Subject: Walking toy robot for next autumn's range

Hello,

We are a toy brand and have our products made under contract. We need a walking toy robot for children from three years up, bought mostly as a gift. A child switches it on and it marches forward, legs and arms moving, with glowing eyes and chest and a tune. There is no remote control. We expect to sell 50,000 a year.

It should look big on the shelf: 300 to 365 mm tall, but no wider than 260 mm over the arms. With cells it may weigh 850 g at most. It should be red, white and black, in colours that can't rub off.

It is used indoors, on dry hard floors and tables. It must cover at least 1 m in a minute, and each leg must still move against 3 N. Each hand should carry a 20 g accessory. It must stay up on a 10 degree slope, whichever way it faces and however the arms are set.

Children will hold the legs while it runs, and turn its head, arms and hands. None of that may break it. We also pull hands and feet with 67 N in any direction; nothing may come off. It has to pass EN 71-1, ASTM F963 and EN IEC 62115. It runs on ordinary AA cells, which only an adult with a tool may reach.

Our ceiling is 8 dollars ex works, packed, without cells. The factory is a general contract toy maker: plastics, metalwork, electronics, sewing, printing and packing, with the usual outside suppliers for castings, springs, rubber and standard parts.

Regards,
Product manager, toys

# The design

**What the brief asks of the machine**

The robot will weigh about 7 N. It must walk at 17 mm/s, move each leg against 3 N, and survive a held leg, a forced arm and a 67 N pull. At 8 dollars there is money for one motor and few metal parts.

**1. Walking without balancing**

- True steps lose. The feet stand 88 mm apart and their inner edges are 15.5 mm from the middle, so the body would have to lean at least 15.5 mm sideways before a foot could lift. That is a second motion.
- Driven wheels are cheap, but the legs would stand still.
- I let the feet shuffle. Each has two 18 mm rollers, 56 mm apart, that turn forward only. The foot pushed ahead rolls, the other grips, and the body follows.

A pawl drops by its own weight onto 18 teeth. One tooth is 18π/18 = 3.1 mm of tread, which is the most the ratchet can lose in a step.

**2. Legs that slide**

A leg hinged at the crank's height, 146 mm up, would tilt atan(8/146) = 3.1 degrees for an 8 mm swing. Over 56 mm that lifts one roller 3 mm. So each leg slides fore and aft on two 4 mm steel rods, 30 mm apart in height.

The upper bush is 28 mm long and bears on 4.5 mm at each end. Against 3 N at the sole, driven from the crank 146 mm up, each end carries about 3 × 146/23.5 = 19 N; an 18 mm bush would carry 32 N and rub more. The lower bore is oblong, so it takes only side load, and small errors in the rods' spacing don't bind the slide.

**3. One motor for four limbs**

Two cranks of 8 mm throw sit half a turn apart on one shaft. Each moves a leg 16 mm, so a turn is worth 32 mm of travel, or about 26 mm after two lost teeth.

- Motor: size 130, on 4.5 V. It idles at 6,550 × 1.5 = 9,800 rpm.
- Reduction: four stages of 12 to 40 teeth give 123 to 1, so about 80 rpm idling and an estimated 63 at the rated load. A worm would need fewer wheels but wastes more of the cells in friction. Here one compound gear serves three times from one mould.
- Torque: 3 N × 8 mm is 0.024 N m, and with friction in the guides I estimate 0.05. I rate the crank at 0.075 N m. At 66 % efficiency that is 0.075/(123 × 0.66) = 0.9 mN m at the motor, which stalls at 5.3.

**4. When a child holds a leg**

The stalled motor could put about 5.3 mN m × 123 × 0.66 = 0.43 N m on the crank. The output gear therefore rides on six 30 degree dogs under a spring of 4.2 N/mm, which presses with 20 N at their crests. It should click over near 0.13 N m, between the rated load and the stall.

**5. Arms that swing and can be posed**

A rocker on each side turns the leg's stroke round, so each arm swings 12 degrees each way against its leg. The arm is held to its lever only by a spring and a rubber washer, and slips at an estimated 0.18 N m. A 20 g accessory, 122 mm from the shoulder, asks 0.024 N m, and the arm itself an estimated 0.04. Stops allow 45 degrees forward and 75 back.

Elbows are rigid and point the forearms ahead. The elbow centres are 95 mm out, which leaves 35 mm of the allowed half width for forearm and hand. Neck and wrists are trapped flanges with an O-ring for friction: 30 and 90 degrees each way.

**6. The 67 N pull**

- Sideways at mid foot, 18 mm up, the pull puts 67 × 143/30 = 319 N on the lower rod. In mid stroke each half of that acts 12.5 mm from a support, so the rod sees 160 × 12.5/6.28 = 318 MPa, and some 5 % more when the leg is 3 mm off the middle. The rods are spring wire, which yields above 1,000.
- Fore or aft it twists the leg's carrier by 67 × 0.119 = 8.0 N m. The carrier's arm is therefore 8 mm thick until it is through the leg's wall, and grows out of an 11 mm wide hollow box, with gussets to the long bush. The same pull presses each end of that bush on the upper rod with 67 × 128/23.5 = 365 N. At the end of the stroke this bends the rod to about 580 MPa. Drawn C45 yields near 500 and would stay bent, hence the spring wire.
- The twist shears the arm by 8,000/(0.25 × 18 × 8²) = 28 MPa, where acetal bears about 37; at 5.4 mm it would be 56. Above the arm the pull bends box and gussets to 67 × 135 × 9.4/2,040 = 42 MPa at worst, where acetal yields near 65; a box 8.4 mm wide would see 59.
- At the elbow the forearm is screwed to an I-beam 13 mm tall, which sees about 12 MPa from a vertical pull at the grip and 29 from a sideways one, which also twists it.

**7. Staying up on a slope**

The foot is 110 mm long. A heel runs 0.5 mm off the floor, 34 mm behind the rear roller, and catches the robot as it rocks back. At 22 mm I estimate that it would hold only 8 degrees with both arms set fully back. Even with all the mass at the very top, two more degrees ask 330 × (tan 10° − tan 8°) = 12 mm.

**8. Cells, lights and sound**

Two used AA cells give 2.2 V, barely a red lamp's own drop; three leave room for its resistor. They lie in the back under a door with a captive screw in a brass insert.

The cells may give 1.9 A, but the small slide switch is rated 0.5 A. It therefore works only the gates of two transistors, which also block reversed cells. A resettable 2 A fuse guards the supply, and the controller stops the motor after half a second above 0.7 A.

Leads end in keyed plugs; only the two lamp boards, wired alike, share a type. The visor's pair runs through the hollow neck and is tied to a boss. The motor's pair leaves through a notch in the gearbox seam.

**9. Colours that can't wear off**

Paint would rub, so each colour is a piece of its own, moulded in coloured plastic; only the badge is a film. Most shells part at the middle into front and back, with screws driven from behind.

**How the pieces are made**

- Shells: ABS, injection moulded. At 50,000 a year the moulds pay. Walls are 1.6 mm, 2 in the feet, to save mass and cooling time; skins have 1.5 degrees of draft, ribs 0.6 or 0.75.
- Gears, cranks, slides, levers, rollers: moulded acetal, which runs on steel with grease. Indoors no ball bearings or seals are needed.
- Visor, chest window and studs: moulded polycarbonate.
- Motor pinion: hobbed brass. Crankshaft: turned and milled from hexagon bar, so the hub needs no key.
- Guide rods: cut from spring wire. Rocker shaft: cut from drawn steel wire. Contacts: stamped brass, nickel-plated. Film and friction washers: die-cut. Treads: moulded TPE. Springs: coiled wire. Boards: FR4, with soldered parts.
- Bought: motor, speaker, switch, O-rings, pins, clips, washers, a cable tie, the door's screw and insert, two small screws for the switch, and 60 tapping screws of 2.6 mm in two lengths.

**How it goes together**

1. Lay motor, gears and crankshaft into the gearbox's back. Add cranks and slides, press in the rods, close the front.
2. Fit the chest's lamp board and the rockers, then close the pelvis round the gearbox.
3. Close the legs on their slides, then add the feet with rollers and pawls.
4. Fit contacts, switch, speaker and board into the torso's back and screw it on.
5. Build the arms and lay them in with the robot on its back; then lay in the head.
6. Close the chest and the shoulder armour. Load cells, fit the door, test the walk.

For service, the chest comes off after the armour, and the board can then be reached.

**Check against the brief**

- Height 300 to 365 mm: met, 330.
- Width 260 mm: met, about 230 over the hands in any arm pose.
- Mass 850 g: met by estimate, about 720 g with cells; to be weighed.
- 1 m a minute: 26 mm × 63 rpm gives 1.6 m; to be tested. Used cells will be slower.
- 3 N at a leg: inside the rated torque by estimate; to be tested.
- 20 g in a hand: to be tested. The claws are rigid, so the accessory lies in them and isn't gripped, and can drop out of a turned hand. It needs a handle that clips into the claw, still to be drawn and agreed with the buyer.
- 10 degree slope: missed facing downhill, where the rollers let it run forward. Backward it isn't shown: the long heel holds 10 degrees only if the estimated 8 at 22 mm is right, and it makes the foot clumsier. The centre of mass must be worked out with both arms fully back, and fully ahead for a tip over the front rollers; heel or rollers must move if it lies too far out. Sideways it is met: the treads reach 45.8 mm out, enough for a centre of mass up to 45.8/tan 10° = 260 mm, and little but the head is higher. Before release the rollers need a light brake that outweighs the slope's pull of 7 × sin 10° = 1.2 N, so over 0.3 N at each of the four treads. Still to be worked out is what rubs on the rollers, and how it stays light enough for the foot pushed ahead to roll and not skid: its two brakes add over 0.6 N to the 3 N at the leg. The model has no brake yet.
- Held legs and forced joints: to be tested. The clutch may slip anywhere from 0.115 to 0.16 N m as its friction varies.
- 67 N pull: to be tested. Sideways at mid foot the rods stay below yield; a pull at the toe loads them more. Fore and aft the upper rod sees 580 MPa of the 1,000 that spring wire bears, and the acetal carrier 42 of 65. Both are the first things to test, together with the leg's grip on the carrier, whose arm thins to 4 mm between the screw bosses. There the whole twist would give 8,000/(0.28 × 18 × 4²) = 99 MPa, so the leg's wall must be shown to take most of it, or the arm be thickened; hands are to be tested too.
- Colours that can't rub off: met for red, white and black, which are moulded through; the badge's film is to be tested. The ten studs are blue and the badge is light grey: they must change colour, unless the buyer agrees to them.
- Glowing eyes and chest, tune: a pair of lamps for each and a 28 mm speaker are planned; brightness and loudness are to be tested.
- Cells behind a tool: met, two tabs and an M2.5 screw hold the door, and the screw needs a screwdriver.
- EN 71-1, ASTM F963, EN IEC 62115: to be tested.
- 8 dollars: not costed; parts, labour and packing must be added up before release. One motor, a gear used three times, moulded bearings and rigid elbows and knees serve it.

design.py (build123d, millimetres) builds the pieces and their assembly, and ends with product, the parts list, where each made piece names the folder of its shop programs. Its other words: bodies: what moves as one, the first standing still; joins: how the copies of a body hold; joints: a tree, each at 0 in the pose drawn; holds_by: the pair that keeps a setting, or hand, or load; flexible: thin and springy; stops: copies that meet at the end of a range; loops: pins that close a linkage; couples: gears, screws, belts and cables; followers: pushed along until they touch; rolls: how it runs on the floor; cables: drawn only; order: each copy with the way it comes from, and how far; show: about six seconds of the product at work; along: threaded on before the wire is fixed; in_place: wound, tied or threaded where it sits; yearly: how many are made in a year; spec: the ratings, loads, sizes and flows of such a product; drives: what moves each axis; tools: tool points with their payload. Part 1 of 4:

FILE: design.py
"""Fighting Robot: a walking toy. One motor shuffles the legs on one-way rollers and swings the arms; a board flashes the lamps and plays a tune."""

import math
from functools import cache
from itertools import accumulate

from build123d import *

# The robot faces -y, its left is +x. Shells are parted at y = 0 and keep their height above the floor; limbs are drawn for the left side.

# ---- Moulding and fits
WALL = 1.6
DRAFT = 1.5  # of the skins
RIB_DRAFT = 0.75  # of bosses, ribs and end walls
PIN_DRAFT = 0.6  # of pilot holes and journals
RING_DRAFT = 4  # of ring faces that the parting halves
EDGE_DRAFT = 3  # of edges along which core and cavity shut on each other
CORNER_R, ROOT_R = WALL / 2, WALL / 4  # inside corners between walls, and at the roots of ribs
REACH = 45  # further than any skin stands from its parting
SLIP, PLAY, CEMENT = 0.2, 0.3, 0.05  # a seat, a running fit, a cemented joint
LEAD_IN, FUNNEL = 0.3, 0.5  # of a fit, and of one that is closed blind
PRESS = 0.06  # of acetal on steel
CORD, GLAND_DEPTH = 1.5, 1.25  # O-rings, squeezed by a sixth, hold the neck and the wrists where they are set
LUG_W, STOP_T = 8, 2.2  # of the lugs and ribs that end a turn
FRONT, BACK = -1, 1
LEFT, RIGHT = 1, -1

# ---- Tapping screws 2.6, mostly driven from behind or below
SCREW_D, SCREW_HEAD_D, SCREW_HEAD_H = 2.6, 4.9, 2.2
SCREW_L, LONG_SCREW_L = 8, 12
PILOT_D, PILOT_DEPTH, CLEAR_D = 2.1, 22, 2.9
BOSS_D, WELL_D, WELL_BOSS_D = 5.4, 5.6, 8.2
SPIGOT_D, SPIGOT_H = 4.4, 1.2
SEAT, CLAMP_SEAT = 3, 3.8  # from the parting to the head of a screw, and of one that clamps a tang
TANG = 4  # thickness of whatever two bosses clamp between them

# A skin's row is (place along the body, from, to across it, depth in front, depth behind, fullness in front[, behind]); fullness 0.55 is an ellipse, 1 nearly square.
# ---- Head
HEAD_ROWS = [(278, -17, 17, 21, 16, 0.62, 0.56), (290, -24, 24, 25, 23, 0.66, 0.56), (303, -27, 27, 25, 25, 0.72, 0.56), (324, -27, 27, 26, 26, 0.7, 0.56)]
HEAD_ENDS = (2, "flat"), (19, "dome")
HEAD_SCREWS = [(10, 286), (-10, 286)]
NECK_D, NECK_Z, JOURNAL_D = 31, 272.3, 22
NECK_FLANGE_D, NECK_FLANGE_Z = 27, 267.6
NECK_TURN, NECK_LUG_R, NECK_LUG_W = 30, 17, 6
VISOR = [(0, 316.5), (16.5, 317, 30), (27.5, 311.5, 9), (28.5, 294.5, 9), (13.5, 291.5, 14), (5.5, 292.8, 12), (0, 294.7, 8)]
VISOR_OPENING = [(0, 314), (14, 314, 4), (22, 309, 4), (22, 298, 4), (13, 294.5, 3), (7, 295.2, 3), (0, 297, 4)]
VISOR_SUNK, VISOR_PROUD = 0.6, 0.9
VISOR_TABS, VISOR_TAB = [(way * 13, z) for z in (315.2, 293) for way in (LEFT, RIGHT)], (5.5, 1.2, 3.5)  # wide, thick, long
VISOR_Y, VISOR_APEX = -20, Vector(0, 20, 304)  # the outlines lie on this plane; the edges point to the apex
MOUTH_Z, MOUTH_W, MOUTH_H = 285.5, 9, 5
EAR_X, EAR_Z, EAR_D, EAR_H = 24, 299, 23, 4.4
EAR_STEM_D, EAR_FLANGE_D = 7, 10
POD_W, POD_FRONT, POD_TOP = 14, -17, 330
POD_SIDE = [(POD_FRONT, 312), (POD_FRONT, POD_TOP, 1.5), (13, POD_TOP - 1, 14), (21, 321, 3), (21.5, 312)]
POD_LENS_Z, POD_FRAME, POD_LENS_D = 325, 8, 5.5
PEG_D, POD_PEG_Z = 3, 321.5  # pegs locate the cemented trims
HEAD_LAMP_Y, HEAD_LAMP_Z = -8, 294  # the lamp board's screw
TIE_Y, TIE_W, TIE_T, TIE_HEAD, TIE_WIRE_X = 2, 2.5, 1, (5, 3.6, 4.7), 3.5  # a cable tie holds the visor's leads to that boss

# ---- Torso
WAIST_Z, TORSO_TOP = 168, 272
TORSO_ROWS = [(WAIST_Z, -32.5, 32.5, 24, 25, 0.72, 0.62), (180, -36, 36, 24, 28, 0.72, 0.7), (192, -41, 41, 28, 30, 0.72, 0.7), (204, -45, 45, 36, 31, 0.76, 0.66), (220, -49, 49, 39, 32, 0.8, 0.62),
              (238, -48, 48, 38, 32, 0.78, 0.6), (254, -43, 43, 32, 30, 0.68, 0.6), (265, -34, 34, 27, 26, 0.6, 0.58), (TORSO_TOP, -22, 22, 20, 20, 0.55, 0.55)]
TORSO_ENDS = None, (1, "flat")
SHOULDER_SCREW = (42, 232)
TORSO_SCREWS = [(way * x, z) for x, z in ((19, 263.5), SHOULDER_SCREW, (31.5, 193)) for way in (LEFT, RIGHT)]
BEZEL = [(0, 242.5), (27.5, 240.5, 3), (26, 202.5, 4), (0, 202)]
WINDOW = [(0, 241), (3, 241, 0.5), (3, 238), (24.5, 238, 1.5), (23.5, 205, 1.5), (0, 205)]
WINDOW_GATE_Z, GATE_POCKET = 239.3, (3.2, 0.4)  # the window is gated behind its tab; a pocket in its bed (across, deep) takes the vestige
WINDOW_OPENING = [(0, 236), (22, 236, 1), (21.5, 207, 1), (0, 207)]
WINDOW_Y, WINDOW_R, WINDOW_BED = -41, 160, -37.2
DIFFUSER = WINDOW[3:5]
FILM = 0.3  # diffuser and badge
BADGE = [(0, 268.5), (21, 268.5, 4.5), (13, 258, 9), (0, 254.5, 14)]
BADGE_Y, BADGE_Z, BADGE_TILT, BADGE_RIM = -32, 263, 16, 1.2
STERNUM = (0, 241, 50, 36, 22, 18.5)  # x, z, wide, tall, depth of its foot, height
CHEST_PLATE = [(0, 203.5), (30, 203, 4), (37.5, 209, 6), (41.5, 231, 2), (46.5, 229, 2), (45.5, 214, 10), (40, 205.5, 10), (31, 196, 8), (0, 195.5, 60)]  # under the window and up each flank
ABS_ROWS = [(174, 11, 12), (181, 12, 12), (187.5, 12, 13.6)]  # z, tall, height
ABS_X, ABS_W, ABS_FOOT = 10, 32, 13
STUDS = [(36, 237, 7.5), (34.5, 226, 6.4), (32.5, 216, 5.4), (31, 207, 4.4), (28.5, 199, 3.4)]  # x, z, diameter
STUD_STRIP_Y, STUD_PROUD = -21, 1.6
SHOULDER = Vector(62, 0, 250)
SHOULDER_RIB_X, SHOULDER_NOSE_X, SHOULDER_NOSE_D = 37.3, 57, 18  # the bearing reaches out under the armour, so that an arm sags 0.6 degrees at most
ROCKER_STOP_X = 30.3
WAIST_RIB_X = (9, 16)  # ribs grip the gearbox, so that the torso can't twist on it

# ---- The back: battery bay, switch and speaker
HUMP = [(0, 261), (33.5, 261, 6), (33.5, 196, 6), (0, 196)]
HUMP_Y = 35
CELL_D, CELL_L, CELL_PITCH, CELL_Z = 14.3, 50.3, 16, 225  # AA (IEC LR6)
BAY_X, BAY_HALF, BAY_FLOOR = 28.6, 23.7, 18.3
CELL_Y = BAY_FLOOR + CELL_D / 2
DOOR_LAP, DOOR_SLIDE, DOOR_SCREW_Z, DOOR_EAR_W, DOOR_TAB_X, DOOR_TAB_W = 1.4, 2, 254.5, 9, 15, 7
# The door's screw is captive, as EN IEC 62115 asks: its neck slides in a washer that is threaded on behind the door. It runs in a brass insert.
DOOR_SCREW_D, DOOR_SCREW_PITCH, DOOR_SCREW_NECK, DOOR_SCREW_THREAD, DOOR_SCREW_HEAD, KEEPER = 2.5, 0.45, (1.8, 7), 3, (5, 2.1), (5, 0.8)
INSERT_D, INSERT_L, INSERT_Y, DOOR_BOSS_W = 3.5, 4, HUMP_Y - DOOR_SCREW_NECK[1], 8.4
# A contact slides into grooves in the bay's end, and its tab is bent over behind the floor. A plus pole has a pip, a minus pole a collar that is crimped into its spring.
CONTACT_T, CONTACT_EDGE, CONTACT_TAB_W, CONTACT_TAB_L, CONTACT_SLIT, CONTACT_BEND = 0.4, 1.5, 3.4, 8, 1.1, 60
CONTACT_PIP_D, CONTACT_PIP_H, COLLAR_D, COLLAR_H = 2.4, 0.8, 3.15, 0.9
CONTACT_POLES = {"End contact plus": "+", "End contact minus": "-", "Link contact left": "+-", "Link contact right": "-+"}
RAIL_GROOVE, RAIL_LIP, RAIL_T = 0.5, 1.2, 1.3
CONTACT_EYE, CONTACT_EYE_D = (0, 1.7 - CONTACT_TAB_L), 1.6
CONTACT_KNEE, CONTACT_KNEE_L = Axis((0, -WALL - 0.1, 2 * CONTACT_T), (-1, 0, 0)), math.radians(CONTACT_BEND) * 1.5 * CONTACT_T
CELL_SPRING = dict(wire=0.5, outer=4.5, active_coils=4, free_length=8.5, fitted_length=2 * (BAY_X - CONTACT_T) - CONTACT_PIP_H - CELL_L)
SWITCH_AT, SWITCH_BODY, SWITCH_EARS, SWITCH_LEVER, SWITCH_TRAVEL = Vector(17, 28.5, 255.6), (10.6, 5.8, 5), 15, (3, 3, 8), 3  # SS-12F15
SWITCH_SCREW_D, SWITCH_SCREW_L, SWITCH_PILOT_D, SWITCH_EAR_T = 2.2, 5, 1.7, 0.5
SPEAKER_D, SPEAKER_H, SPEAKER_Y, SPEAKER_Z, SPEAKER_PAD_R, SPEAKER_PAD_H = 28, 5, 21, 184, 8.9, 3.9
GRILLE_PITCH, GRILLE_W, GRILLE_SLOTS = 4, 2, (12, 17, 19, 17, 12)
BOARD_T, BOARD_W, BOARD_H, BOARD_Y, BOARD_Z, BOARD_SCREW_X = 1.6, 48, 30, 9, 235, 18.5
# The main board's sockets: x, y, JST series, ways. Each use has a plug of its own, with its leads in the outer ways; only the two lamp boards, which are wired alike, share one.
SOCKETS = {"supply": (11.6, 10.5, "EH", 2), "switch": (3.4, 10.5, "ZH", 3), "head": (-3.3, 10.5, "ZH", 2), "motor": (-12, -10, "PH", 2), "chest": (0, -10, "ZH", 2), "speaker": (13, -10, "PH", 3)}
SOCKET_PITCH = {"EH": 2.5, "PH": 2, "ZH": 1.5}
BOARD_CORNER, LAMP_PAD_X, WIRE_D = 1, 4, 1.1
LAMP_BOARD_W, LAMP_BOARD_H, LAMP_HOLE_EDGE, LAMP_X, LAMP_RISE = 32, 19, 4.5, 11, 10

# ---- Shoulder armour, along an axis that points out and down from the shoulder
ARMOUR_TILT, ARMOUR_LEAN = 27, 11
ARMOUR_ROWS = [(-36, -22, 24, 29, 24, 0.62), (-20, -26, 35, 31, 28, 0.64), (-6, -28, 39, 32, 28, 0.66), (3, -29, 38, 31, 27, 0.64), (12, -30, 42, 32, 26, 0.62)]
ARMOUR_ENDS = (14, "dome"), (6, "flat")
COLLAR_ROWS = [(-43, -27, 13, 33, 24, 0.76), (-28, -30, 24, 34, 26, 0.74), (-4, -24, 28, 29, 24, 0.62)]
COLLAR_ENDS = (14, "dome"), (18, "dome")
LIP_ROWS = [(0, -29.5, 38.5, 32.3, 28.3, 0.64), (12.6, -31, 43, 33.2, 27, 0.62)]  # the rolled rim of the armhole
LIP_ENDS = (2.5, "flat"), (6, "flat")
ARMHOLE_ROWS = [(1, -16.5, 28, 23.5, 22.5, 0.6), (20, -19, 30, 25, 24, 0.6)]
ARMOUR_RIDGES = [(56, 270, 15, 44, 29, 8), (72, 270, 16, 42, 25, 8)]  # x, z, wide, tall, depth, lean
EMBLEM_X, EMBLEM_Z, EMBLEM_D = 39.5, 267, 9
ARMOUR_SCREWS = [(47, 274), (54, 231)]
ARMOUR_LUG_D = 7.6

# ---- Arm, from the shoulder
ARM_ROWS = [(-60, 24, 42, 10, 14, 0.6), (-48, 21, 46, 14, 19, 0.6), (-33, 15, 48, 18, 20, 0.6), (-18, 10, 43, 19, 19, 0.6), (4, 6, 34, 17, 17, 0.6)]
ARM_ENDS = (2, "flat"), (16, "dome")
DELTOID_AT, DELTOID_R, ARM_FLAT_X = Vector(8, 0, 2), 20.5, SHOULDER_NOSE_X + PLAY - SHOULDER.X
BICEPS = (31.5, -32, 23, 36, 9, 10.3)  # x, z, wide, tall, depth of its foot, height
ELBOW_AT, ELBOW_R = Vector(33, 0, -62), 17
ARM_SCREWS = [(8, 0), (18, 0)], [(ELBOW_AT.X, ELBOW_AT.Z)]
ARM_POSE = (-45, 75)  # by hand against the clutch, between two stops that spare the armour
ARM_REST = {LEFT: -6, RIGHT: 6}
FOREARM_DROP, FOREARM_IN = 30, 2
TONGUE_AT = (6, 25)  # its eye, in the forearm: up, along
TONGUE = [(-19, 7.5, 4.2, 6.7), (4.3, 4.5, 4.5, 6.35)]  # an I-beam, root and tip: from the eye, half the width, half the heights inside and over its flanges
FOREARM = [(15, 11), (16.3, 16), (17.1, 16.6), (17.8, 21), (18.5, 21.6), (18.9, 26), (19.5, 26.6), (19.6, 36, 60), (18, 48, 30), (15.2, 56, 1.5)]  # radius, along
FOREARM_ROOM = [(13.1, 10), (14.7, 16), (16.3, 21.6), (17.5, 27), (18, 36, 60), (16.4, 47.6, 30), (14.6, 53)]
WRIST, WRIST_D, WRIST_FLANGE_D, WRIST_WALL, WRIST_LUG_R = 56.4, 14, 19, 3, 12.5
FOREARM_SCREW = (-8, 44)
NOTCH_AT, NOTCH = 19, 2.6
HAND = [(13, WRIST + 0.9, 3), (21, 66, 16), (21.5, 85, 20), (15, 95, 4)]
HAND_ROOM = [(12.2, WRIST + 2.6), (19.4, 66.7, 14.4), (19.9, 84.5, 18.4), (14.2, 93.2)]
GRIP = [(0, 72), (9, 72, 3), (10, 87, 6), (7.5, 93, 3), (12, 98), (12, 104), (0, 104)]
GRIP_RIBS, GRIP_RIB_D = (76.5, 79, 81.5, 84), 1.4
FINGER = (14.5, 77, 6, 19, 9, 8)  # a ridge along each jaw
TEETH_X, TEETH_ALONG, TOOTH = 12, [73 + 2.2 * k for k in range(7)], (2.8, 1.1, 0.6)  # a row of beads beside it: long, wide, proud
HAND_SCREW = (0, 63.5)
HAND_ROLL = {LEFT: -45, RIGHT: 30}
WRIST_TURN = 90

# ---- Pelvis
PELVIS_ROWS = [(117, -28, 28, 25, 25, 1), (130, -31, 31, 26.5, 27, 1), (148, -32.5, 32.5, 28, 30, 1), (WAIST_Z, -32.5, 32.5, 28, 30.5, 1)]
PELVIS_ENDS = (4, "flat"), (3, "flat")
HIP_ROWS = [(143, -30, 30, 23, 22, 0.84, 0.8), (152, -39, 39, 26, 23, 0.82, 0.76), (160, -42, 42, 26.5, 24, 0.8, 0.72), (WAIST_Z - 0.4, -35, 35, 25, 23, 0.8, 0.74)]
HIP_ENDS = (1, "flat"), (1, "flat")
HIP_SOCKET, HIP_SOCKET_R = (49.5, 140), 18.8
ARCH_Z, ARCH_R = 122, 42
PELVIS_PANEL, PANEL_PROUD = [(0, 125, 40), (19, 120.5, 10), (26, 120.5, 5), (29, 135, 60), (29.5, 164, 2), (0, 164)], 0.5  # its edge runs round the shield
PELVIS_SCREWS = [(way * x, z) for x, z in ((21.5, 121.8), (32.5, 161)) for way in (LEFT, RIGHT)]
DECK_OPENING = (55, 30)
SHIELD_Y = -24.5
SHIELD_PLATES = [(128, 25.5, 8), (135, 24, 9.6), (143, 21.5, 11.2)]  # lower end, half width, height: each laps the one before
SHIELD_TOP, SHIELD_ROUND = 167.4, 26
SHIELD_PEGS = [(9, 154), (-9, 154)]

# ---- Leg, from the middle of its foot
LEG_X, ANKLE_Z = 44, 38
LEG_ROWS = [(ANKLE_Z, -14, 15, 27, 26, 0.92, 0.75), (58, -15, 18, 32, 28, 0.9, 0.7), (78, -14, 20, 33, 26, 0.8, 0.74), (98, -12, 21, 29, 24, 0.75, 0.78), (116, -11, 21, 27, 23, 0.72, 0.78), (134, -11, 22, 28, 23, 0.72, 0.74), (158, -11, 22, 27, 22, 0.72, 0.7)]
LEG_ENDS = (1, "flat"), (24, "dome")
SHIN_ROWS = [(ANKLE_Z + 0.5, -18, 10, 19, 20, 0.7), (62, -21, 10, 26, 26, 0.72), (84, -18, 10, 24, 24, 0.7), (112, -12, 10, 20, 20, 0.7)]
SHIN_ENDS = (1, "flat"), (20, "dome")
CALF = (-2, 70, 30, 56, 12, 26)
SHIN_GUARD, GUARD_PROUD = [(-9.5, 40, 2), (7, 40, 2), (12, 68, 30), (19, 84, 20), (19.5, 98), (-10, 98), (-8.5, 78, 40)], 1  # it frames the knee pad
KNEE_SCOOP = [(-40, 126), (-24, 121, 20), (-10, 96, 16), (-28, 73, 14), (-44, 70)]  # y, z
KNEE_ROWS = [(68, -9, 19, 31, 0, 0.6), (96, -11, 23, 33, 0, 0.6), (125, -9, 21, 28, 0, 0.6)]
KNEE_ENDS, KNEE_Y, KNEE_PEGS = ((18, "dome"), (28, "dome")), -6, [(5.5, 90), (5.5, 104)]
KNEE_SPLAY = 13
DISC_X, DISC_Z, DISC_W, DISC_H, DISC_RISE, DISC_LEAN = 21, 62, 56, 46, 6.5, 7
DISC_PEG_PITCH = 20
LEG_SCREWS = [(0, 80)]
HIP_SCREWS = [(0, 133), (9, 142)]
HIP_CHEEK, HIP_CHEEK_Y = [(-10.4, 126, 3), (4, 126, 3), (4, 148.5, 3), (-10.4, 148.5, 3)], 18  # keeps fingers from the slider's slot all through the stroke
ANKLE_SCREW_Y = 22

# ---- Foot
FOOT = [(0, -61, 60), (28.5, -57, 21), (28.5, 47, 16), (0, 49, 60)]
FOOT_WALL, FOOT_LIP, SOLE_Z, FOOT_SEAM = 2, 1.5, 1.5, 13
TOE_FROM, TOE_DROP, FOOT_BEVEL = -27, 7, 5
BUMPER_Z, BUMPER_H, BUMPER_END, BUMPER_PROUD = 19.5, 7, -45, 1
OVAL_Y, OVAL = -41, (32, 13, 1.6)
HUBCAPS, HUBCAP_D, HUBCAP_Z = [-29 + 10.5 * k for k in range(5)], 9, 20
PIP_Y, PIP_D = -40, 3
TREAD_NOTCHES = [-36 + 9 * k for k in range(6)]
SOLE_SCREWS, SOLE_SCREW_Z = [(way * 19, y) for y in (-42, 22) for way in (LEFT, RIGHT)], FOOT_SEAM - 1.8
ROLLER_YS, ROLLER_D, ROLLER_W = (-43, 13), 18, 10
HEEL_W, HEEL_Y, HEEL_Z = 16, (44.5, 47.5), 0.5  # the heel runs just clear of the floor and catches the robot when it rocks back
DRUM_D, TYRE_W, TYRE_STRETCH, TYRE_GROOVES = 12.6, 7, 0.3, 24
RATCHET_TEETH, RATCHET_ROOT, RATCHET_TIP = 18, 6.4, 7.5
PAWL_AT, PAWL_PIVOT_D, PAWL_PIVOT_L = (12, 8.5), 3, 18  # from the roller's axle: back, up
PAWL_NOSE, PAWL_BROW = Vector(-11.75, -2.02), Vector(-11.15, 1.3)  # from its pivot
PIN_D, AXLE_L, PAWL_LIFT = 2, 20, 10  # a tooth lifts the pawl by 5.3 degrees
HOOD_X, HOOD_T, HOOD_HALF, HOOD_FOOT, HOOD_FIN_X = 7.4, 1.5, 5, 7.5, 14  # the hood over each roller stands on the axle and stops the pawl

# ---- Walking gear. Four stages of 12 : 40 give 123 : 1.
MODULE, PINION_TEETH, WHEEL_TEETH, SHIFT, BACKLASH = 0.5, 12, 40, 0.3, 0.08
CENTRES = MODULE * (PINION_TEETH + WHEEL_TEETH) / 2
STAGE = WHEEL_TEETH / PINION_TEETH
CRANK_Z, THROW = 146, 8
MOTOR_Z, MOTOR_X = CRANK_Z + 4 * CENTRES, 9
MOTOR_D, MOTOR_FLATS, MOTOR_L, MOTOR_BOSS_D, MOTOR_SHAFT_D, MOTOR_SHAFT_L, MOTOR_TAB = 20.1, 15.1, 25, 6.1, 2, 9, 6.6  # size 130
WHEEL_W, GEAR_PINION_W, GEAR_HUB_D, GEAR_HUB_L, GEAR_STEP = 2.5, 3.7, 4.4, 3.4, 3.2
GEARS = [(11 - k * GEAR_STEP, MOTOR_Z - (k + 1) * CENTRES) for k in range(3)]  # x of the wheel's face next to its pinion, z
MOTOR_PINION_X, MOTOR_PINION_W, MOTOR_PINION_BORE, MOTOR_RIBS = 10.9, 4, 2.03, (-9, 2)  # reamed, and bonded to the motor's plain shaft
MOTOR_OHMS = 2.6
MOTOR_LEAD_X = -17.6
GEAR_PIN_L, ROCKER_SHAFT_L, POST_W, FLOAT, GEAR_PLAY, PIN_PLAY = 14, 60, 4.4, 0.2, 0.12, 0.04
OUTPUT_X, OUTPUT_W, OUTPUT_WEB, OUTPUT_SEAT = 0.9, 3.2, 1.1, 1.3  # from the teeth's inner face: their width, the web's notched face and, the other way, the spring's seat
CLUTCH_D, CLUTCH_T, CLUTCH_SLEEVE_D, CLUTCH_SLEEVE_L, CLUTCH_PLAY = 14, 1.4, 6.4, 5, 0.1
DOGS, DOG_H, DOG_RAMP, DOG_R = 6, 0.7, 30, (4.2, 6.6)
# 4.2 N/mm, 20 N on the dogs' crests: the crank slips at 0.13 N m (0.115 to 0.16 for a friction of 0.15 to 0.3); the motor stalls at 0.2 N m on cells of 1.1 V
CLUTCH_SPRING = dict(wire=0.9, outer=9, active_coils=3, free_length=11, fitted_length=7)
HEX, HEX_END, CRANKSHAFT_L, CRANK_JOURNAL_D, CRANK_SEAT_D, CRANK_SEAT_X, CRANK_FLAT = 4, 9.8, 35, 3.9, 4, (10.2, 12.4), 0.9
WASHER, LARGE_WASHER = (10, 5.3, 1), (9, 3.2, 0.8)  # ISO 7089 M5 and ISO 7093 M3: outside, bore, thickness
CRANK_HUB_D, CRANK_X, CRANK_T, CRANK_PIN_D, CRANK_PIN_L, CRANK_TIP_R = 7.4, 14.4, 3.2, 4, 3.6, 2.7
CRANK_HUB_X = CRANK_SEAT_X[1] + FLOAT
WASHER_X = OUTPUT_X - OUTPUT_SEAT - CLUTCH_SPRING["fitted_length"] - WASHER[2]
CLIP_GROOVE_D, CLIP_D, CLIP_T, GROOVE_PLAY = 3.2, 7, 0.6, 0.05  # DIN 6799
GROOVES = [OUTPUT_X + OUTPUT_WEB + CLUTCH_T - GROOVE_PLAY, WASHER_X - CLIP_T]  # x where they start: behind the clutch hub, behind the washer
GEARBOX = [(0, 216), (22, 216, 4), (22, 190), (19.2, 190), (19.2, 177), (17.4, 177), (17.4, 166.8), (14, 166.8), (14, 160), (0, 160)]
GEARBOX_Y, GUIDE_Y, SUMP_X, SUMP_Z, WING_X = 13, 21, 14, (126, 165), 22.5
SUMP_FLARE = 1  # at the seam, by the draft of its end walls
GEARBOX_SCREWS = [(way * x, z) for x, z in ((11.5, 211.8), (9.8, 130.2)) for way in (LEFT, RIGHT)]
TORSO_MOUNTS, PELVIS_MOUNTS = [(5, 212.4), (-5, 212.4)], [(6, 150), (-6, 150)]
CHEST_LAMP_Y, CHEST_LAMP_Z = -21, 211
# A leg hangs on its greased upper rod, by a long bush that bears at its ends only: it pitches 0.3 degrees each way, and 3 N at the foot ask 0.05 N m of the crank.
# The lower rod, in an oblong bore, takes only the side load.
GUIDE_X, GUIDE_D, GUIDE_PLAY, GUIDE_PRESS, BUSH_D, BUSH_LAND, BUSH_OBLONG = 18.5, 4, 0.15, 0.04, 7.4, 4.5, 0.5
# In the front, the upper rods' sockets are close up and down, where they carry the legs, and oblong across. The lower ones have that room all round, for the two mouldings' scatter.
SOCKET_PLAY, SOCKET_OBLONG = 0.06, 0.2
GUIDE_ZS, GUIDE_SPANS, BUSH_LS = (CRANK_Z - 15, CRANK_Z + 15), (42, 52), (18, 28)  # lower, upper; a span lies between the floors of two sockets
GUIDE_END_PLAY = 0.5  # a rod is pressed home in the back and stays off the front's floor, so that the gearbox closes on its seam
GUIDE_LS = [span - GUIDE_END_PLAY for span in GUIDE_SPANS]
SOCKET_D, SOCKET_DEPTH, SOCKET_FLOOR, STEP_Z, STEP_T = 7, 3.6, 1, 155, 2  # the wings step out round the long bushes
STEP_Y = GUIDE_SPANS[1] / 2 - SOCKET_DEPTH
STEP = [(SUMP_X - WALL, STEP_Z), (WING_X, STEP_Z), (WING_X, SUMP_Z[1], 4), (SUMP_X - WALL, SUMP_Z[1])]
SLIDER_X, SLIDER_T, SLIDER_W, SLIDER_ARM_Z, FORK_TOP = 18, 5.6, 11, (128.5, 146.5), 174
SLIDER_ROOT_X, SLIDER_ROOT_T, GUSSET_T, GUSSET_Y, GUSSET_RUN = 38.5, 8, 2.6, 10.5, 4  # a gusset runs 4 down for 1 in
SLIDER_BOX = [(22.5, SLIDER_ARM_Z[0]), (27.6, SLIDER_ARM_Z[0]), (29.3, SLIDER_ARM_Z[1]), (27, 155), (22.5, 162)]  # as wide as the spine, it takes the twist of a foot that is pushed fore or aft
SLIDER_CORES = [(131, 155, 3.4, 25), (131.5, 143.5, 2.6, 36)]  # hollow the box and the arm's root from the gearbox's side: z from, to, wide, x of the floor
ROCKER_Z, ROCKER_X, ROCKER_T, ROCKER_DOWN, ROCKER_UP, ROCKER_PIN_D, ROCKER_HUB_D = GEARS[0][1], 23, 3, 16, 20, 3.5, 7
ROCKER_ANGLE = math.degrees(math.asin(THROW / ROCKER_DOWN))
LEVER_X, LEVER_T, LEVER_L, LEVER_W, LEVER_SLOT_FROM = 27, 3, 51, 8, 42.5
LEVER_ANGLE = math.degrees(math.atan2(ROCKER_UP * THROW / ROCKER_DOWN, SHOULDER.Z - ROCKER_Z - ROCKER_UP * math.cos(math.radians(ROCKER_ANGLE))))
FRICTION_D, FRICTION_BORE, FRICTION_T, FRICTION_X, FRICTION_LAND, FRICTION_RELIEF = 20, 6.5, 1, 31, 2.5, 0.4
SHOULDER_SPRING = dict(wire=1, outer=9, active_coils=4, free_length=15.5, fitted_length=10.3)  # 26 N: a shoulder slips at 0.18 N m, three times what arm and load ask
SPINDLE_POCKETS, SPINDLE_POCKET_W, DISC_POCKET = [(38 + 5.1 * k, 41.7 + 5.1 * k) for k in range(5)], 6, (14, 9, 3)
SPINDLE_POST_X = FRICTION_X - FRICTION_RELIEF - WALL - SHOULDER_SPRING["fitted_length"]
SPINDLE_D, SPINDLE_END, SPINDLE_POST_D, SPINDLE_DISC_T, SPINDLE_LUG_R, TANG_W, TANG_FLARE, TANG_END = 13, 64.5, 6.4, 5, 15, 22, (59.3, 63), 85


# ---------------------------------------------------------------- Bodies that the pieces are cut from

UPRIGHT = Plane(origin=(0, 0, 0), x_dir=(0, 0, 1), z_dir=(0, 1, 0))  # rows run up z, lie across x and are pulled along y
ON_BASE = (Align.CENTER, Align.CENTER, Align.MIN)


def slope(degrees):
    return math.tan(math.radians(degrees))


def between(rows, x):
    """The row at x, on smooth curves through the given rows."""
    k = max(0, min(len(rows) - 2, sum(r[0] <= x for r in rows) - 1))
    before, a, b, after = rows[max(k - 1, 0)], rows[k], rows[k + 1], rows[min(k + 2, len(rows) - 1)]
    h = b[0] - a[0]
    t = (x - a[0]) / h
    return [(1 + 2 * t) * (1 - t) ** 2 * p + t * t * (3 - 2 * t) * q + t * (1 - t) * h * ((1 - t) * (q - o) / (b[0] - before[0]) - t * (r - p) / (after[0] - a[0])) for o, p, q, r in zip(before, a, b, after)]


def stations(rows, wall, ends, count):
    """Rows at even steps along the outline, closed at the ends and moved in by the wall."""
    first, last = (r[0] + way * (wall if end else -bool(wall)) for r, way, end in zip((rows[0], rows[-1]), (1, -1), ends))
    fine = []
    for k in range(301):
        x = first + (last - first) * (1 - math.cos(k * math.pi / 300)) / 2
        row, on = between(rows, x), between(rows, x + 0.01)
        y0, y1, high = (row[i] + way * wall * math.hypot(1, (on[i] - row[i]) * 100) for i, way in ((1, 1), (2, -1), (3, -1)))
        y, wide = (y0 + y1) / 2, (y1 - y0) / 2
        for end, inside in zip(ends, (x - first, last - x)):
            if end and inside < (depth := end[0] - wall):
                f = math.sqrt(1 - (1 - inside / depth) ** 2 * (0.98 if end[1] == "dome" else 0.9))
                wide, high = (wide * f, high * f) if end[1] == "dome" else (wide - depth * (1 - f), high - depth * (1 - f))
        fine.append((x, y, wide, high, row[4]))
    run = [0, *accumulate(math.hypot(b[0] - a[0], max(abs(b[2] - a[2]), abs(b[3] - a[3]))) for a, b in zip(fine, fine[1:]))]
    return [between([(s, *r) for s, r in zip(run, fine)], run[-1] * k / (count - 1))[1:] for k in range(count)]


def half(rows, ends, side, wall=0.0, at=UPRIGHT, count=18, lean=RIB_DRAFT):
    """A smooth, drafted half body through rows, on one side of the parting. An end is (depth, "dome"), (edge radius, "flat") or None: open.
    With wall: the room inside it, which runs a little past the parting and any open end. lean: the draft of its last end."""
    rows = stations([(*r[:3], r[4 if side == BACK else 3], r[-1 if side == BACK else 5]) for r in rows], wall, ends, count)
    sections = []
    for k, (x, y, wide, high, full) in enumerate(rows):
        a, b, part = rows[max(k - 1, 0)], rows[min(k + 1, count - 1)], (x - rows[0][0]) / (rows[-1][0] - rows[0][0])
        steep = min(math.hypot(1, (abs(b[1] - a[1]) + abs(b[2] - a[2])) / (b[0] - a[0])), 3)
        top, tilt = wide - slope(DRAFT) * steep * high, slope(RIB_DRAFT) * (1 - part) - slope(lean) * part
        quarter = [(wide, -0.5 * bool(wall)), (wide + (top - wide) * full, high * full), (top * full * 0.98, high)]
        poles = [at.from_local_coords((x + tilt * h, y + w, side * h)) for w, h in quarter + [(-w, h) for w, h in quarter[::-1]]]
        sections.append(Wire([Edge.make_bspline(poles, [0, 0, 0, 0, 1, 1, 2, 2, 2, 2], 3), Edge.make_line(poles[-1], poles[0])]))
    return Solid.make_loft(sections)


def blister(x, z, wide, tall, base, high, side=FRONT):
    """Half an ellipsoid, whose foot lies at depth base inside a skin."""
    with BuildPart() as dome:
        Sphere(1, arc_size1=0, align=ON_BASE)
        scale(by=(wide / 2, tall / 2, high), about=(0, 0, 0))
    return Plane(origin=(x, side * base, z), x_dir=(1, 0, 0), z_dir=(0, side, 0)) * dome.solid()


def turned(profile, side):
    """Half a body of revolution about z, on one side of the parting, from the corners (radius, z, rounding) of its section."""
    return Solid.revolve(Plane.XZ * outline(profile), 180, Axis((0, 0, 0), (0, 0, side)))


def lens(r0, r1, z, way):
    """Two corners of a ring face that leans back from z at r0, so that it leaves the mould; way: where it looks along z."""
    return [(r0, z), (r1, z - way * abs(r1 - r0) * slope(RING_DRAFT))]


def gland(side, journal, z0, z1):
    """Half the bore of a journal along z, from z0 to z1, with the recess for its O-ring at the upper end."""
    bore, recess = (journal + PLAY) / 2, journal / 2 + GLAND_DEPTH
    return turned([(0, z0), (bore, z0), *lens(bore, recess, z1 - CORD - 0.1, -1), (recess, z1 + 1), (0, z1 + 1)], side)


def ball(centre, radius, side):
    """Half a ball on one side of the parting."""
    return Solid.make_sphere(radius, Plane(origin=centre, x_dir=(0, 0, 1), z_dir=(0, side, 0)), 0, 90)


def outline(corners):
    """A face from its corners (x, y) or (x, y, radius); a radius gives way where the sides are too short for it."""
    if sum(a[0] * b[1] - a[1] * b[0] for a, b in zip(corners, [*corners[1:], corners[0]])) < 0:
        corners = corners[::-1]
    points, turns = [Vector(*c[:2]) for c in corners], []
    for k, (corner, at) in enumerate(zip(corners, points)):
        back, on = points[k - 1] - at, points[(k + 1) % len(points)] - at
        angle = math.radians(back.get_angle(on)) / 2
        if len(corner) == 3 and angle < 1.565:
            run = min(corner[2] / math.tan(angle), *(side.length * (0.49 if len(corners[(k + way) % len(points)]) == 3 else 0.9) for side, way in ((back, -1), (on, 1))))
            back, on = back.normalized(), on.normalized()
            turns.append((at + back * run, at + (back + on).normalized() * run * (1 - math.sin(angle)) / math.cos(angle), at + on * run))
        elif angle < 1.5707:
            turns.append((at,))
    edges = [edge for before, turn in zip([turns[-1], *turns], turns) for edge in (Edge.make_line(before[-1], turn[0]), *([Edge.make_three_point_arc(*turn)] if turn[1:] else []))]
    return Face(Wire(edges))


def symmetric(corners):
    """The corners of a whole outline from those of its +x half."""
    return [*corners, *((-c[0], *c[1:]) for c in reversed(corners) if c[0])]


def inset(corners, by):
    with BuildSketch() as sketch:
        add(outline(corners))
        offset(amount=-by, kind=Kind.INTERSECTION)
    return sketch.face()


def polar(radius, degrees):
    return radius * math.cos(math.radians(degrees)), radius * math.sin(math.radians(degrees))


def prism(face, y0, y1, draft=RIB_DRAFT):
    """A face drawn in x and z, extruded from y0 to y1 and narrowing on the way."""
    face, way = Plane.XZ.offset(-y0) * face, Vector(0, y1 - y0, 0)
    face = face if face.normal_at().dot(way) > 0 else -face
    return Solid.extrude_taper(face, way, draft) if draft else Solid.extrude(face, way)


def block(x0, x1, y0, y1, z0, z1):
    return Solid.make_box(abs(x1 - x0), abs(y1 - y0), abs(z1 - z0), Plane((min(x0, x1), min(y0, y1), min(z0, z1))))


def rib(x0, x1, y0, y1, z0, z1, draft=RIB_DRAFT):
    """A block that has these sizes at y0 and grows by its draft toward y1."""
    way, grow, wide, tall = math.copysign(1, y1 - y0), abs(y1 - y0) * slope(draft), abs(x1 - x0), abs(z1 - z0)
    base = Plane(origin=(min(x0, x1), y0, min(z0, z1) if way > 0 else max(z0, z1)), x_dir=(1, 0, 0), z_dir=(0, 0, way))
    return Solid.make_wedge(wide, abs(y1 - y0), tall, -grow, -grow, wide + grow, tall + grow, base)


def rod(start, end, d, draft=0.0):
    """A round body that has the diameter d at start and grows by its draft toward end."""
    way = Vector(end) - Vector(start)
    base = Plane(origin=start, z_dir=way)
    return Solid.make_cone(d / 2, d / 2 + way.length * slope(draft), way.length, base) if draft else Solid.make_cylinder(d / 2, way.length, base)


def funnel(mouth, way, d, lead=LEAD_IN):
    """The lead-in of a hole of diameter d that runs from its mouth along way."""
    return Solid.make_cone(d / 2 + lead, d / 2 - SLIP, lead + SLIP, Plane(origin=mouth, z_dir=way))


def cradle(x0, x1, z, d):
    """A bore along x in the seam, with a lead-in at the edges of each half."""
    with BuildPart() as bore:
        with BuildSketch(Plane.YZ.offset(x0)):
            with Locations((0, z)):
                Circle(d / 2)
                add(outline(symmetric([(0, d / 2 + LEAD_IN), (2 * LEAD_IN, d / 2 - LEAD_IN), (2 * LEAD_IN, LEAD_IN - d / 2), (0, -d / 2 - LEAD_IN)])))
        extrude(amount=x1 - x0)
    return bore.solid()


def floor_of(room, way):
    return room.faces().sort_by(Axis((0, 0, 0), way))[-1]


def coved(room, way):
    """A room with the corners rounded between its walls and its floor, which lies furthest along way."""
    return room.solid().fillet(CORNER_R, off_parting(floor_of(room, way).edges()))


def off_parting(edges):
    return edges.filter_by(lambda edge: abs(edge.center().Y) > 1)


def common_edges(faces, others):
    edges = others.edges()
    return faces.edges().filter_by(lambda edge: edge in edges)


def depth_of(skin, x, z):
    """How far a skin stands from the parting at x, z."""
    return max(abs(point.Y) for point, _ in skin.find_intersection_points(Axis((x, 0, z), (0, 1, 0))))


def pair(x, z):
    return [(x, z), (-x, z)]


def bosses(side, places, gap=0.0):
    """Screw bosses of a half shell: slim in front, wide enough for the head's well behind. gap: what the two clamp between them."""
    return [rod((x, side * (gap / 2 or -1), z), (x, side * REACH, z), BOSS_D if side == FRONT else WELL_BOSS_D, RIB_DRAFT) for x, z in places]


def spigots(places):
    """The front bosses reach into the rear ones and locate the halves."""
    return [facing((x, -1, z), (0, 1, 0)) * pin(SPIGOT_D, SPIGOT_H + 1, LEAD_IN) for x, z in places]


def screw_holes(side, places, skin, gap=0.0):
    """In front the pilot holes, cored to near the skin; behind the wells, the clearance holes and the spigots' seats."""
    if side == FRONT:
        return [rod((x, 0 if gap else SPIGOT_H, z), (x, -min(depth_of(skin, x, z) - 2 * WALL, PILOT_DEPTH), z), PILOT_D, -PIN_DRAFT) for x, z in places]
    seat = CLAMP_SEAT if gap else SEAT
    seats = [] if gap else [hole for x, z in places for hole in (rod((x, -1, z), (x, SPIGOT_H, z), SPIGOT_D + SLIP), funnel((x, 0, z), (0, 1, 0), SPIGOT_D + SLIP))]
    return [hole for x, z in places for hole in (rod((x, seat, z), (x, REACH, z), WELL_D, RIB_DRAFT), rod((x, -1, z), (x, seat, z), CLEAR_D))] + seats


# ---------------------------------------------------------------- Head


@cache
def skull(side, wall=0.0):
    return half(HEAD_ROWS, HEAD_ENDS, side, wall)


@cache
def head_skin(side, wall=0.0):
    """The skull with its flats for the ears, and the neck. With wall: the room inside them."""
    neck, journal, flange, chin = NECK_D / 2 - wall, JOURNAL_D / 2 - wall, NECK_FLANGE_D / 2, HEAD_ROWS[0][0]
    foot = [(0, NECK_FLANGE_Z - 1), (journal, NECK_FLANGE_Z - 1)] if wall else [(0, NECK_FLANGE_Z), *lens(journal - WALL, flange, NECK_FLANGE_Z, -1), *lens(journal, flange, NECK_FLANGE_Z + WALL, 1)[::-1]]
    with BuildPart() as skin:
        add(skull(side, wall))
        add([rib(way * (EAR_X - wall), way * REACH, -side, side * REACH, EAR_Z - EAR_D, EAR_Z + EAR_D) for way in (LEFT, RIGHT)], mode=Mode.SUBTRACT)
        add(turned([*foot, *lens(journal, neck, NECK_Z + wall, -1), (neck, chin + 4), (0, chin + 4)], side))
    return skin.part


def head_half(side):
    """The hollow half with its bosses, and the seam's holes for the stems of the ears and the pod."""
    with BuildPart() as room:
        add(head_skin(side, WALL))
        add(bosses(side, HEAD_SCREWS), mode=Mode.SUBTRACT)
    with BuildPart() as shell:
        add(head_skin(side))
        add(room, mode=Mode.SUBTRACT)
        add(head_seam_holes(), mode=Mode.SUBTRACT)
    return shell.part


def head_seam_holes():
    return [*(rod((way * (EAR_X - 4), 0, EAR_Z), (way * (EAR_X + 4), 0, EAR_Z), EAR_STEM_D + SLIP) for way in (LEFT, RIGHT)), rod((0, 0, POD_TOP - 12), (0, 0, POD_TOP), PEG_D + 2 * CEMENT)]


def goggles(corners, grow=0.0):
    """A cone through an outline on the face, so that the edges it cuts stand square to the skin."""
    face = Plane.XZ.offset(-VISOR_Y) * inset(symmetric(corners), -grow)
    return Solid.make_loft([scale(face, by, about=VISOR_APEX, mode=Mode.PRIVATE).wire() for by in (0.65, 1.3)], ruled=True)


def visor_layer(outer, inner, grow):
    """What lies between two offsets of the face, inside the visor's outline."""
    with BuildPart() as layer:
        add(skull(FRONT, outer))
        add(goggles(VISOR, grow), mode=Mode.INTERSECT)
        add(skull(FRONT, inner), mode=Mode.SUBTRACT)
    return layer.part


def visor_tabs(grow=0.0):
    """The four tabs that show through the visor. With grow: their notches in the rim of its opening."""
    wide, thick, long = VISOR_TAB
    return [rib(x - wide / 2 - grow, x + wide / 2 + grow, long + 10 * grow - depth_of(skull(FRONT), x, z), -REACH, z - thick / 2 - grow * (1 + 5 * (z > EAR_Z)), z + thick / 2 + grow * (1 + 5 * (z < EAR_Z)))
            for x, z in VISOR_TABS]


def make_head_front():
    with BuildPart() as head:
        add(head_half(FRONT))
        add(spigots(HEAD_SCREWS))
        add(visor_layer(-2, VISOR_SUNK, SLIP), mode=Mode.SUBTRACT)  # the visor's bed
        add([goggles(VISOR_OPENING), *visor_tabs(SLIP)], mode=Mode.SUBTRACT)
        with BuildSketch(Plane.XZ.offset(18)):
            with Locations((0, MOUTH_Z)):
                RectangleRounded(MOUTH_W, MOUTH_H, 0.6)
        extrude(amount=10, taper=-RIB_DRAFT, mode=Mode.SUBTRACT)
        add(screw_holes(FRONT, HEAD_SCREWS, skull(FRONT)), mode=Mode.SUBTRACT)
    return head.part


def neck_lug():
    """Its flanks lean by the neck's turn, so that each meets its stop flat."""
    root = JOURNAL_D / 2 - 0.5
    with BuildPart() as lug:
        with BuildSketch(Plane.XY.offset(NECK_FLANGE_Z)):
            add(outline(symmetric([(NECK_LUG_W / 2, NECK_LUG_R), (NECK_LUG_W / 2 + (NECK_LUG_R - root) * slope(NECK_TURN), root)])))
        extrude(amount=WALL)
        add(rib(-REACH, REACH, NECK_LUG_R, 0, NECK_FLANGE_Z + PLAY, NECK_FLANGE_Z + WALL - SLIP - 0.05, PIN_DRAFT), mode=Mode.INTERSECT)
    return lug.part


def make_head_back():
    with BuildPart() as head:
        add(head_half(BACK))
        add(rod((0, HEAD_LAMP_Y, HEAD_LAMP_Z), (0, depth_of(skull(BACK), 0, HEAD_LAMP_Z) - 0.9, HEAD_LAMP_Z), BOSS_D, PIN_DRAFT))  # carries the lamp board
        add(neck_lug())
        add(screw_holes(BACK, HEAD_SCREWS, skull(BACK)), mode=Mode.SUBTRACT)
        add(rod((0, HEAD_LAMP_Y, HEAD_LAMP_Z), (0, HEAD_LAMP_Y + PILOT_DEPTH - 2, HEAD_LAMP_Z), PILOT_D, -PIN_DRAFT), mode=Mode.SUBTRACT)
    return head.part


def make_visor():
    with BuildPart() as visor:
        add(visor_layer(-VISOR_PROUD, VISOR_SUNK - CEMENT, 0))
        add([tab & skull(FRONT) for tab in visor_tabs()])
    return visor.part


def make_ear_cap():
    """Along z from the flat of the head."""
    with BuildPart() as ear:
        with BuildSketch(Plane.XZ):
            with BuildLine():
                Polyline((0, EAR_H - WALL), (EAR_STEM_D / 2 - 1.4, EAR_H - WALL), (EAR_STEM_D / 2 - 1.2, -2 * WALL), *lens(EAR_STEM_D / 2, EAR_FLANGE_D / 2, -2 * WALL, -1),
                         *lens(EAR_STEM_D / 2, EAR_FLANGE_D / 2, -WALL - 0.1, 1)[::-1], *lens(EAR_STEM_D / 2, EAR_D / 2, 0, -1), (EAR_D / 2 - 0.1, 1.7))
                TangentArc((0, EAR_H), (EAR_D / 2 - 0.1, 1.7), tangent=(1, 0))
                Line((0, EAR_H), (0, EAR_H - WALL))
            make_face()
        revolve(axis=Axis.Z)
    return ear.part


def pod_body(wall=0.0):
    """The pod before it is fitted to the skull. With wall: the room inside it."""
    with BuildPart() as body:
        with BuildSketch(Plane.YZ):
            add(outline(POD_SIDE))
            offset(amount=-wall, kind=Kind.INTERSECTION)
        extrude(amount=POD_W, both=True)
        with BuildSketch(Plane.XY.offset(POD_SIDE[0][1])):
            with Locations((0, POD_FRONT + wall)):
                RectangleRounded(POD_W + 0.6 - 2 * wall, 60, 1, align=(Align.CENTER, Align.MIN))
        extrude(amount=20, taper=DRAFT, mode=Mode.INTERSECT)
    return body.part


def make_head_pod():
    face = Plane(origin=(0, POD_FRONT + 0.9, POD_LENS_Z), x_dir=(1, 0, 0), z_dir=(0, -1, 0))
    with BuildPart() as pod:
        add(pod_body())
        for room in (pod_body(WALL), skull(FRONT, -CEMENT), skull(BACK, -CEMENT)):
            add(room, mode=Mode.SUBTRACT)
        add(rod((0, 0, POD_PEG_Z), (0, 0, POD_TOP - 1.2), PEG_D - 0.05, PIN_DRAFT))
        with BuildSketch(face):  # a dummy lens in an oblong frame
            RectangleRounded(POD_FRAME + 1.5, POD_FRAME - 0.6, 0.8)
            Circle(POD_LENS_D / 2, mode=Mode.SUBTRACT)
            Circle(POD_LENS_D / 2 - 1)
        extrude(amount=2, mode=Mode.SUBTRACT)
    return pod.part


# ---------------------------------------------------------------- Torso


@cache
def ribcage(side, wall=0.0):
    return half(TORSO_ROWS, TORSO_ENDS, side, wall, count=22)


def window_curve(proud=0.0):
    """The cylinder that the chest window and its bezel lie on."""
    return rod((0, WINDOW_Y + WINDOW_R, WAIST_Z), (0, WINDOW_Y + WINDOW_R, TORSO_TOP), 2 * (WINDOW_R + proud))


def badge_plane(proud=0.0):
    return Plane(origin=(0, BADGE_Y, BADGE_Z), x_dir=(1, 0, 0), z_dir=(0, -1, slope(BADGE_TILT))).offset(proud)


def badge_pad(wall):
    return prism(inset(symmetric(BADGE), wall - 0.8), -12, -REACH, DRAFT).split(badge_plane(-wall), Keep.BOTTOM)


def sternum(wall):
    x, z, wide, tall, foot, high = STERNUM
    return blister(x, z, wide - 2 * wall, tall - 2 * wall, foot, high - wall) - rib(-REACH, REACH, 0, -REACH, WAIST_Z, BEZEL[0][1] + 1 if wall else WINDOW[0][1] - 6)


def hump(wall):
    """The raised back that holds the cells; its rear wall is double, to take the door's recess."""
    body = prism(inset(symmetric(HUMP), wall - 1), 6, HUMP_Y - 2 * wall, 2)
    return coved(body, (0, BACK, 0)) if wall == WALL else body

@cache
def torso_skin(side, wall=0.0):
    """The ribcage with what is raised on it. With wall: the room inside."""
    with BuildPart() as skin:
        add(ribcage(side, wall))
        if side == BACK:
            add(hump(wall))
            if not wall:
                fillet(skin.edges(Select.NEW), CORNER_R)
        elif wall:
            add([badge_pad(wall), sternum(wall)])
            add(block(-REACH, REACH, WINDOW_BED + 1.2, -REACH, BEZEL[-1][1], BEZEL[0][1]), mode=Mode.SUBTRACT)
        else:
            add([badge_pad(0), prism(inset(symmetric(BEZEL), -1.5), -20, -REACH, 5) & window_curve()])
            add(sternum(0))
            for way in (LEFT, RIGHT):
                add([blister(way * ABS_X, z, ABS_W, tall, ABS_FOOT, high) for z, tall, high in ABS_ROWS])
            add(ribcage(FRONT, -0.7) & prism(outline(symmetric(CHEST_PLATE)), -8, -REACH, DRAFT))
    return skin.part


def torso_seam_holes(side):
    """The bores of the neck and of the shoulders."""
    return [gland(side, JOURNAL_D, NECK_FLANGE_Z, TORSO_TOP), *(cradle(way * (SHOULDER_RIB_X - 1), way * (SHOULDER_NOSE_X + 1), SHOULDER.Z, SPINDLE_D + SLIP) for way in (LEFT, RIGHT))]


def shoulder_ribs(side, way):
    """The inner bearing, the ribs that tie it to the screw below, and the block whose slanted face stops the spindle's lug."""
    x, z, low, flank = *SHOULDER_SCREW, SHOULDER.Z - 8.5, LUG_W / 2 + 0.03
    end = ARM_POSE[side == BACK]
    root, tip = (Vector(r, flank).rotate(Axis.Z, abs(end) - 90) for r in (FRICTION_D / 2, SPINDLE_LUG_R + 0.5))
    stop = rib(way * (FRICTION_X + FRICTION_T + 0.3), way * (SHOULDER_RIB_X + 0.5), side * root.X, side * REACH, SHOULDER.Z + tip.Y, SHOULDER.Z + max(root.Y + 1, tip.Y + 4.5), PIN_DRAFT)
    return [rib(way * SHOULDER_RIB_X, way * (SHOULDER_RIB_X + 2), -side, side * REACH, low, TORSO_TOP, PIN_DRAFT),
            rib(way * (SHOULDER_RIB_X + 1), way * SHOULDER_NOSE_X, -side, side * REACH, low, low + WALL, PIN_DRAFT),
            rib(way * (x - 0.8), way * (x + 0.8), -side, side * REACH, z, low + 1, PIN_DRAFT), rib(way * x, way * SHOULDER_NOSE_X, -side, side * REACH, z - 0.8, z + 0.8, PIN_DRAFT),
            stop - Pos(0, 0, SHOULDER.Z) * Rot(end, 0, 0) * block(-REACH, REACH, side * flank, -side * REACH, 0, -REACH)]


def torso_half(side, inner_features):
    """The hollow half with its bosses, the neck's collar, the shoulders' bearings, the ribs at the waist and the armour's lugs."""
    collar = rib(-NECK_LUG_R, NECK_LUG_R, -side, side * REACH, NECK_FLANGE_Z + WALL + SLIP, TORSO_TOP + 1, PIN_DRAFT)
    nose = turned([(0, SHOULDER_RIB_X), (SHOULDER_NOSE_D / 2, SHOULDER_RIB_X), *lens(SPINDLE_D / 2, SHOULDER_NOSE_D / 2, SHOULDER_NOSE_X, 1)[::-1], (0, SHOULDER_NOSE_X)], side)
    upper, lower = ARMOUR_SCREWS
    web = [(SHOULDER_RIB_X, SHOULDER.Z), (SHOULDER_RIB_X + 7, lower[1]), (SHOULDER_NOSE_X - 1, lower[1]), (SHOULDER_NOSE_X - 1, SHOULDER.Z + SHOULDER_NOSE_D / 2), (upper[0] + 3, upper[1]), upper, (SHOULDER_RIB_X - 5, upper[1] - 10)]
    with BuildPart() as room:
        add(torso_skin(side, WALL))
        add([*bosses(side, TORSO_SCREWS), collar], mode=Mode.SUBTRACT)
        for way in (LEFT, RIGHT):
            add([*shoulder_ribs(side, way), rib(way * ROCKER_STOP_X, way * REACH, -side, side * REACH, ROCKER_Z - 0.8, ROCKER_Z + 0.8),
                 rib(way * WAIST_RIB_X[0], way * WAIST_RIB_X[1], side * (GEARBOX_Y + SLIP), side * REACH, WAIST_Z + 0.6, WAIST_Z + 0.6 + WALL)], mode=Mode.SUBTRACT)
        add(inner_features, mode=Mode.SUBTRACT)
    with BuildPart() as shell:
        add(torso_skin(side))
        for way in (LEFT, RIGHT):
            add(Pos(0, 0, SHOULDER.Z) * Rot(0, way * 90, 0) * nose)
            with BuildSketch(Plane.XZ):
                for x, z in ARMOUR_SCREWS:
                    SlotCenterPoint((way * (x - 15), z - 15 * (z > SHOULDER.Z)), (way * x, z), ARMOUR_LUG_D)
                add(outline(handed(way, web)))  # ties both lugs to the bearing
                with Locations(*[(way * x, z) for x, z in ARMOUR_SCREWS]):
                    Circle(CLEAR_D / 2, mode=Mode.SUBTRACT)
            extrude(amount=-side * TANG / 2)
        add(room, mode=Mode.SUBTRACT)
        add(torso_seam_holes(side), mode=Mode.SUBTRACT)
    return shell.part


def make_torso_front():
    with BuildPart() as torso:
        add(torso_half(FRONT, []))
        add(spigots(TORSO_SCREWS))
        add(prism(inset(symmetric(WINDOW), -SLIP - 0.1), WINDOW_BED - 7.5, WINDOW_BED), mode=Mode.SUBTRACT)
        add(prism(outline(symmetric(WINDOW_OPENING)), -26, -REACH), mode=Mode.SUBTRACT)
        add(rod((0, WINDOW_BED + GATE_POCKET[1], WINDOW_GATE_Z), (0, WINDOW_BED - 1, WINDOW_GATE_Z), GATE_POCKET[0], RING_DRAFT), mode=Mode.SUBTRACT)
        add([rod((way * x, STUD_STRIP_Y, z), (way * x, -REACH, z), d + SLIP + 2 * CEMENT, -RIB_DRAFT) for x, z, d in STUDS for way in (LEFT, RIGHT)], mode=Mode.SUBTRACT)
        add(screw_holes(FRONT, TORSO_SCREWS, ribcage(FRONT)), mode=Mode.SUBTRACT)
    return torso.part


def door_outline(grow, slack):
    """slack: room above it, in which it slides off its tabs."""
    x, top, ear = BAY_X + DOOR_LAP + grow, CELL_Z + BAY_HALF + DOOR_LAP + grow + slack, DOOR_SCREW_Z + 3.1 + grow + slack
    return outline(symmetric([(0, ear), (DOOR_EAR_W / 2 + grow, ear, 3), (DOOR_EAR_W / 2 + grow, top), (x, top, 1), (x, CELL_Z - BAY_HALF - DOOR_LAP - grow, 1), (0, CELL_Z - BAY_HALF - DOOR_LAP - grow)]))


def bay(wall=0.0):
    """Rounded along the cells; at its ends the contacts stand on the floor."""
    with BuildPart() as tub:
        add(rib(-BAY_X - wall, BAY_X + wall, BAY_FLOOR - wall, REACH, CELL_Z - BAY_HALF - wall, CELL_Z + BAY_HALF + wall, PIN_DRAFT))
        fillet(floor_of(tub, (0, FRONT, 0)).edges().filter_by(Axis.X), CORNER_R + wall)
    return tub.solid()


def cell_room():
    """The bay, less the ribs between the cells."""
    with BuildPart() as room:
        add(bay())
        add([rib(-BAY_X + 5, BAY_X - 5, CELL_Y + 1, BAY_FLOOR - 0.5, z - 0.65, z + 0.65) for z in (CELL_Z - CELL_PITCH / 2, CELL_Z + CELL_PITCH / 2)], mode=Mode.SUBTRACT)
        fillet(room.edges(Select.NEW), ROOT_R)
    return room.solid()


def contact_tabs():
    """Side and height of each contact's tab: plus and minus of the three cells, then the two links."""
    return [(LEFT, CELL_Z + CELL_PITCH), (RIGHT, CELL_Z - CELL_PITCH), (LEFT, CELL_Z - CELL_PITCH / 2), (RIGHT, CELL_Z + CELL_PITCH / 2)]


def contact_rails(way):
    """At one end of the bay: the three ribs beside its two contacts, and on each the lips that hold their edges."""
    top, face, outer = HUMP_Y - WALL - SLIP, BAY_X - RAIL_GROOVE, 1.5 * CELL_PITCH - CONTACT_EDGE
    lean, seam = (top - BAY_FLOOR) * slope(PIN_DRAFT), way * CELL_PITCH / 2
    gaps = [(-BAY_HALF - 0.5, -outer), (seam - CONTACT_EDGE, seam + CONTACT_EDGE), (outer, BAY_HALF + 0.5)]
    return [rib(way * x0, way * x1, top, BAY_FLOOR - 0.5, CELL_Z + z0 - grow, CELL_Z + z1 + grow, PIN_DRAFT) for z0, z1 in gaps
            for x0, x1, grow in ((face - 0.5, BAY_X + 0.5, -lean - 0.1), (face - RAIL_T + lean, face - lean, RAIL_LIP - lean))]


def door_screw_well(grow=0.0):
    """Oblong, so that the door can slide with its screw and washer; below it the washer's seat and the insert's hole."""
    with BuildPart() as well:
        with BuildSketch(Plane.XZ.offset(grow - INSERT_Y - KEEPER[1])):
            with Locations((0, DOOR_SCREW_Z + DOOR_SLIDE / 2)):
                SlotCenterToCenter(DOOR_SLIDE, KEEPER[0] + 2 * (SLIP + grow), rotation=90)
        extrude(amount=-DOOR_SCREW_NECK[1], taper=-RIB_DRAFT)
        add([rod((0, INSERT_Y - grow, DOOR_SCREW_Z), (0, HUMP_Y, DOOR_SCREW_Z), KEEPER[0] + SLIP + 2 * grow), rod((0, INSERT_Y - INSERT_L - 0.6 - grow, DOOR_SCREW_Z), (0, HUMP_Y, DOOR_SCREW_Z), INSERT_D + 2 * grow)])
    return well.solid()


def door_tab_windows():
    z = CELL_Z - BAY_HALF - DOOR_LAP - SLIP
    return [block(x - DOOR_TAB_W / 2 - SLIP, x + DOOR_TAB_W / 2 + SLIP, HUMP_Y - 2 * WALL - SLIP, HUMP_Y - WALL, z - DOOR_SLIDE - 0.2, z + 4) for x in (DOOR_TAB_X, -DOOR_TAB_X)]
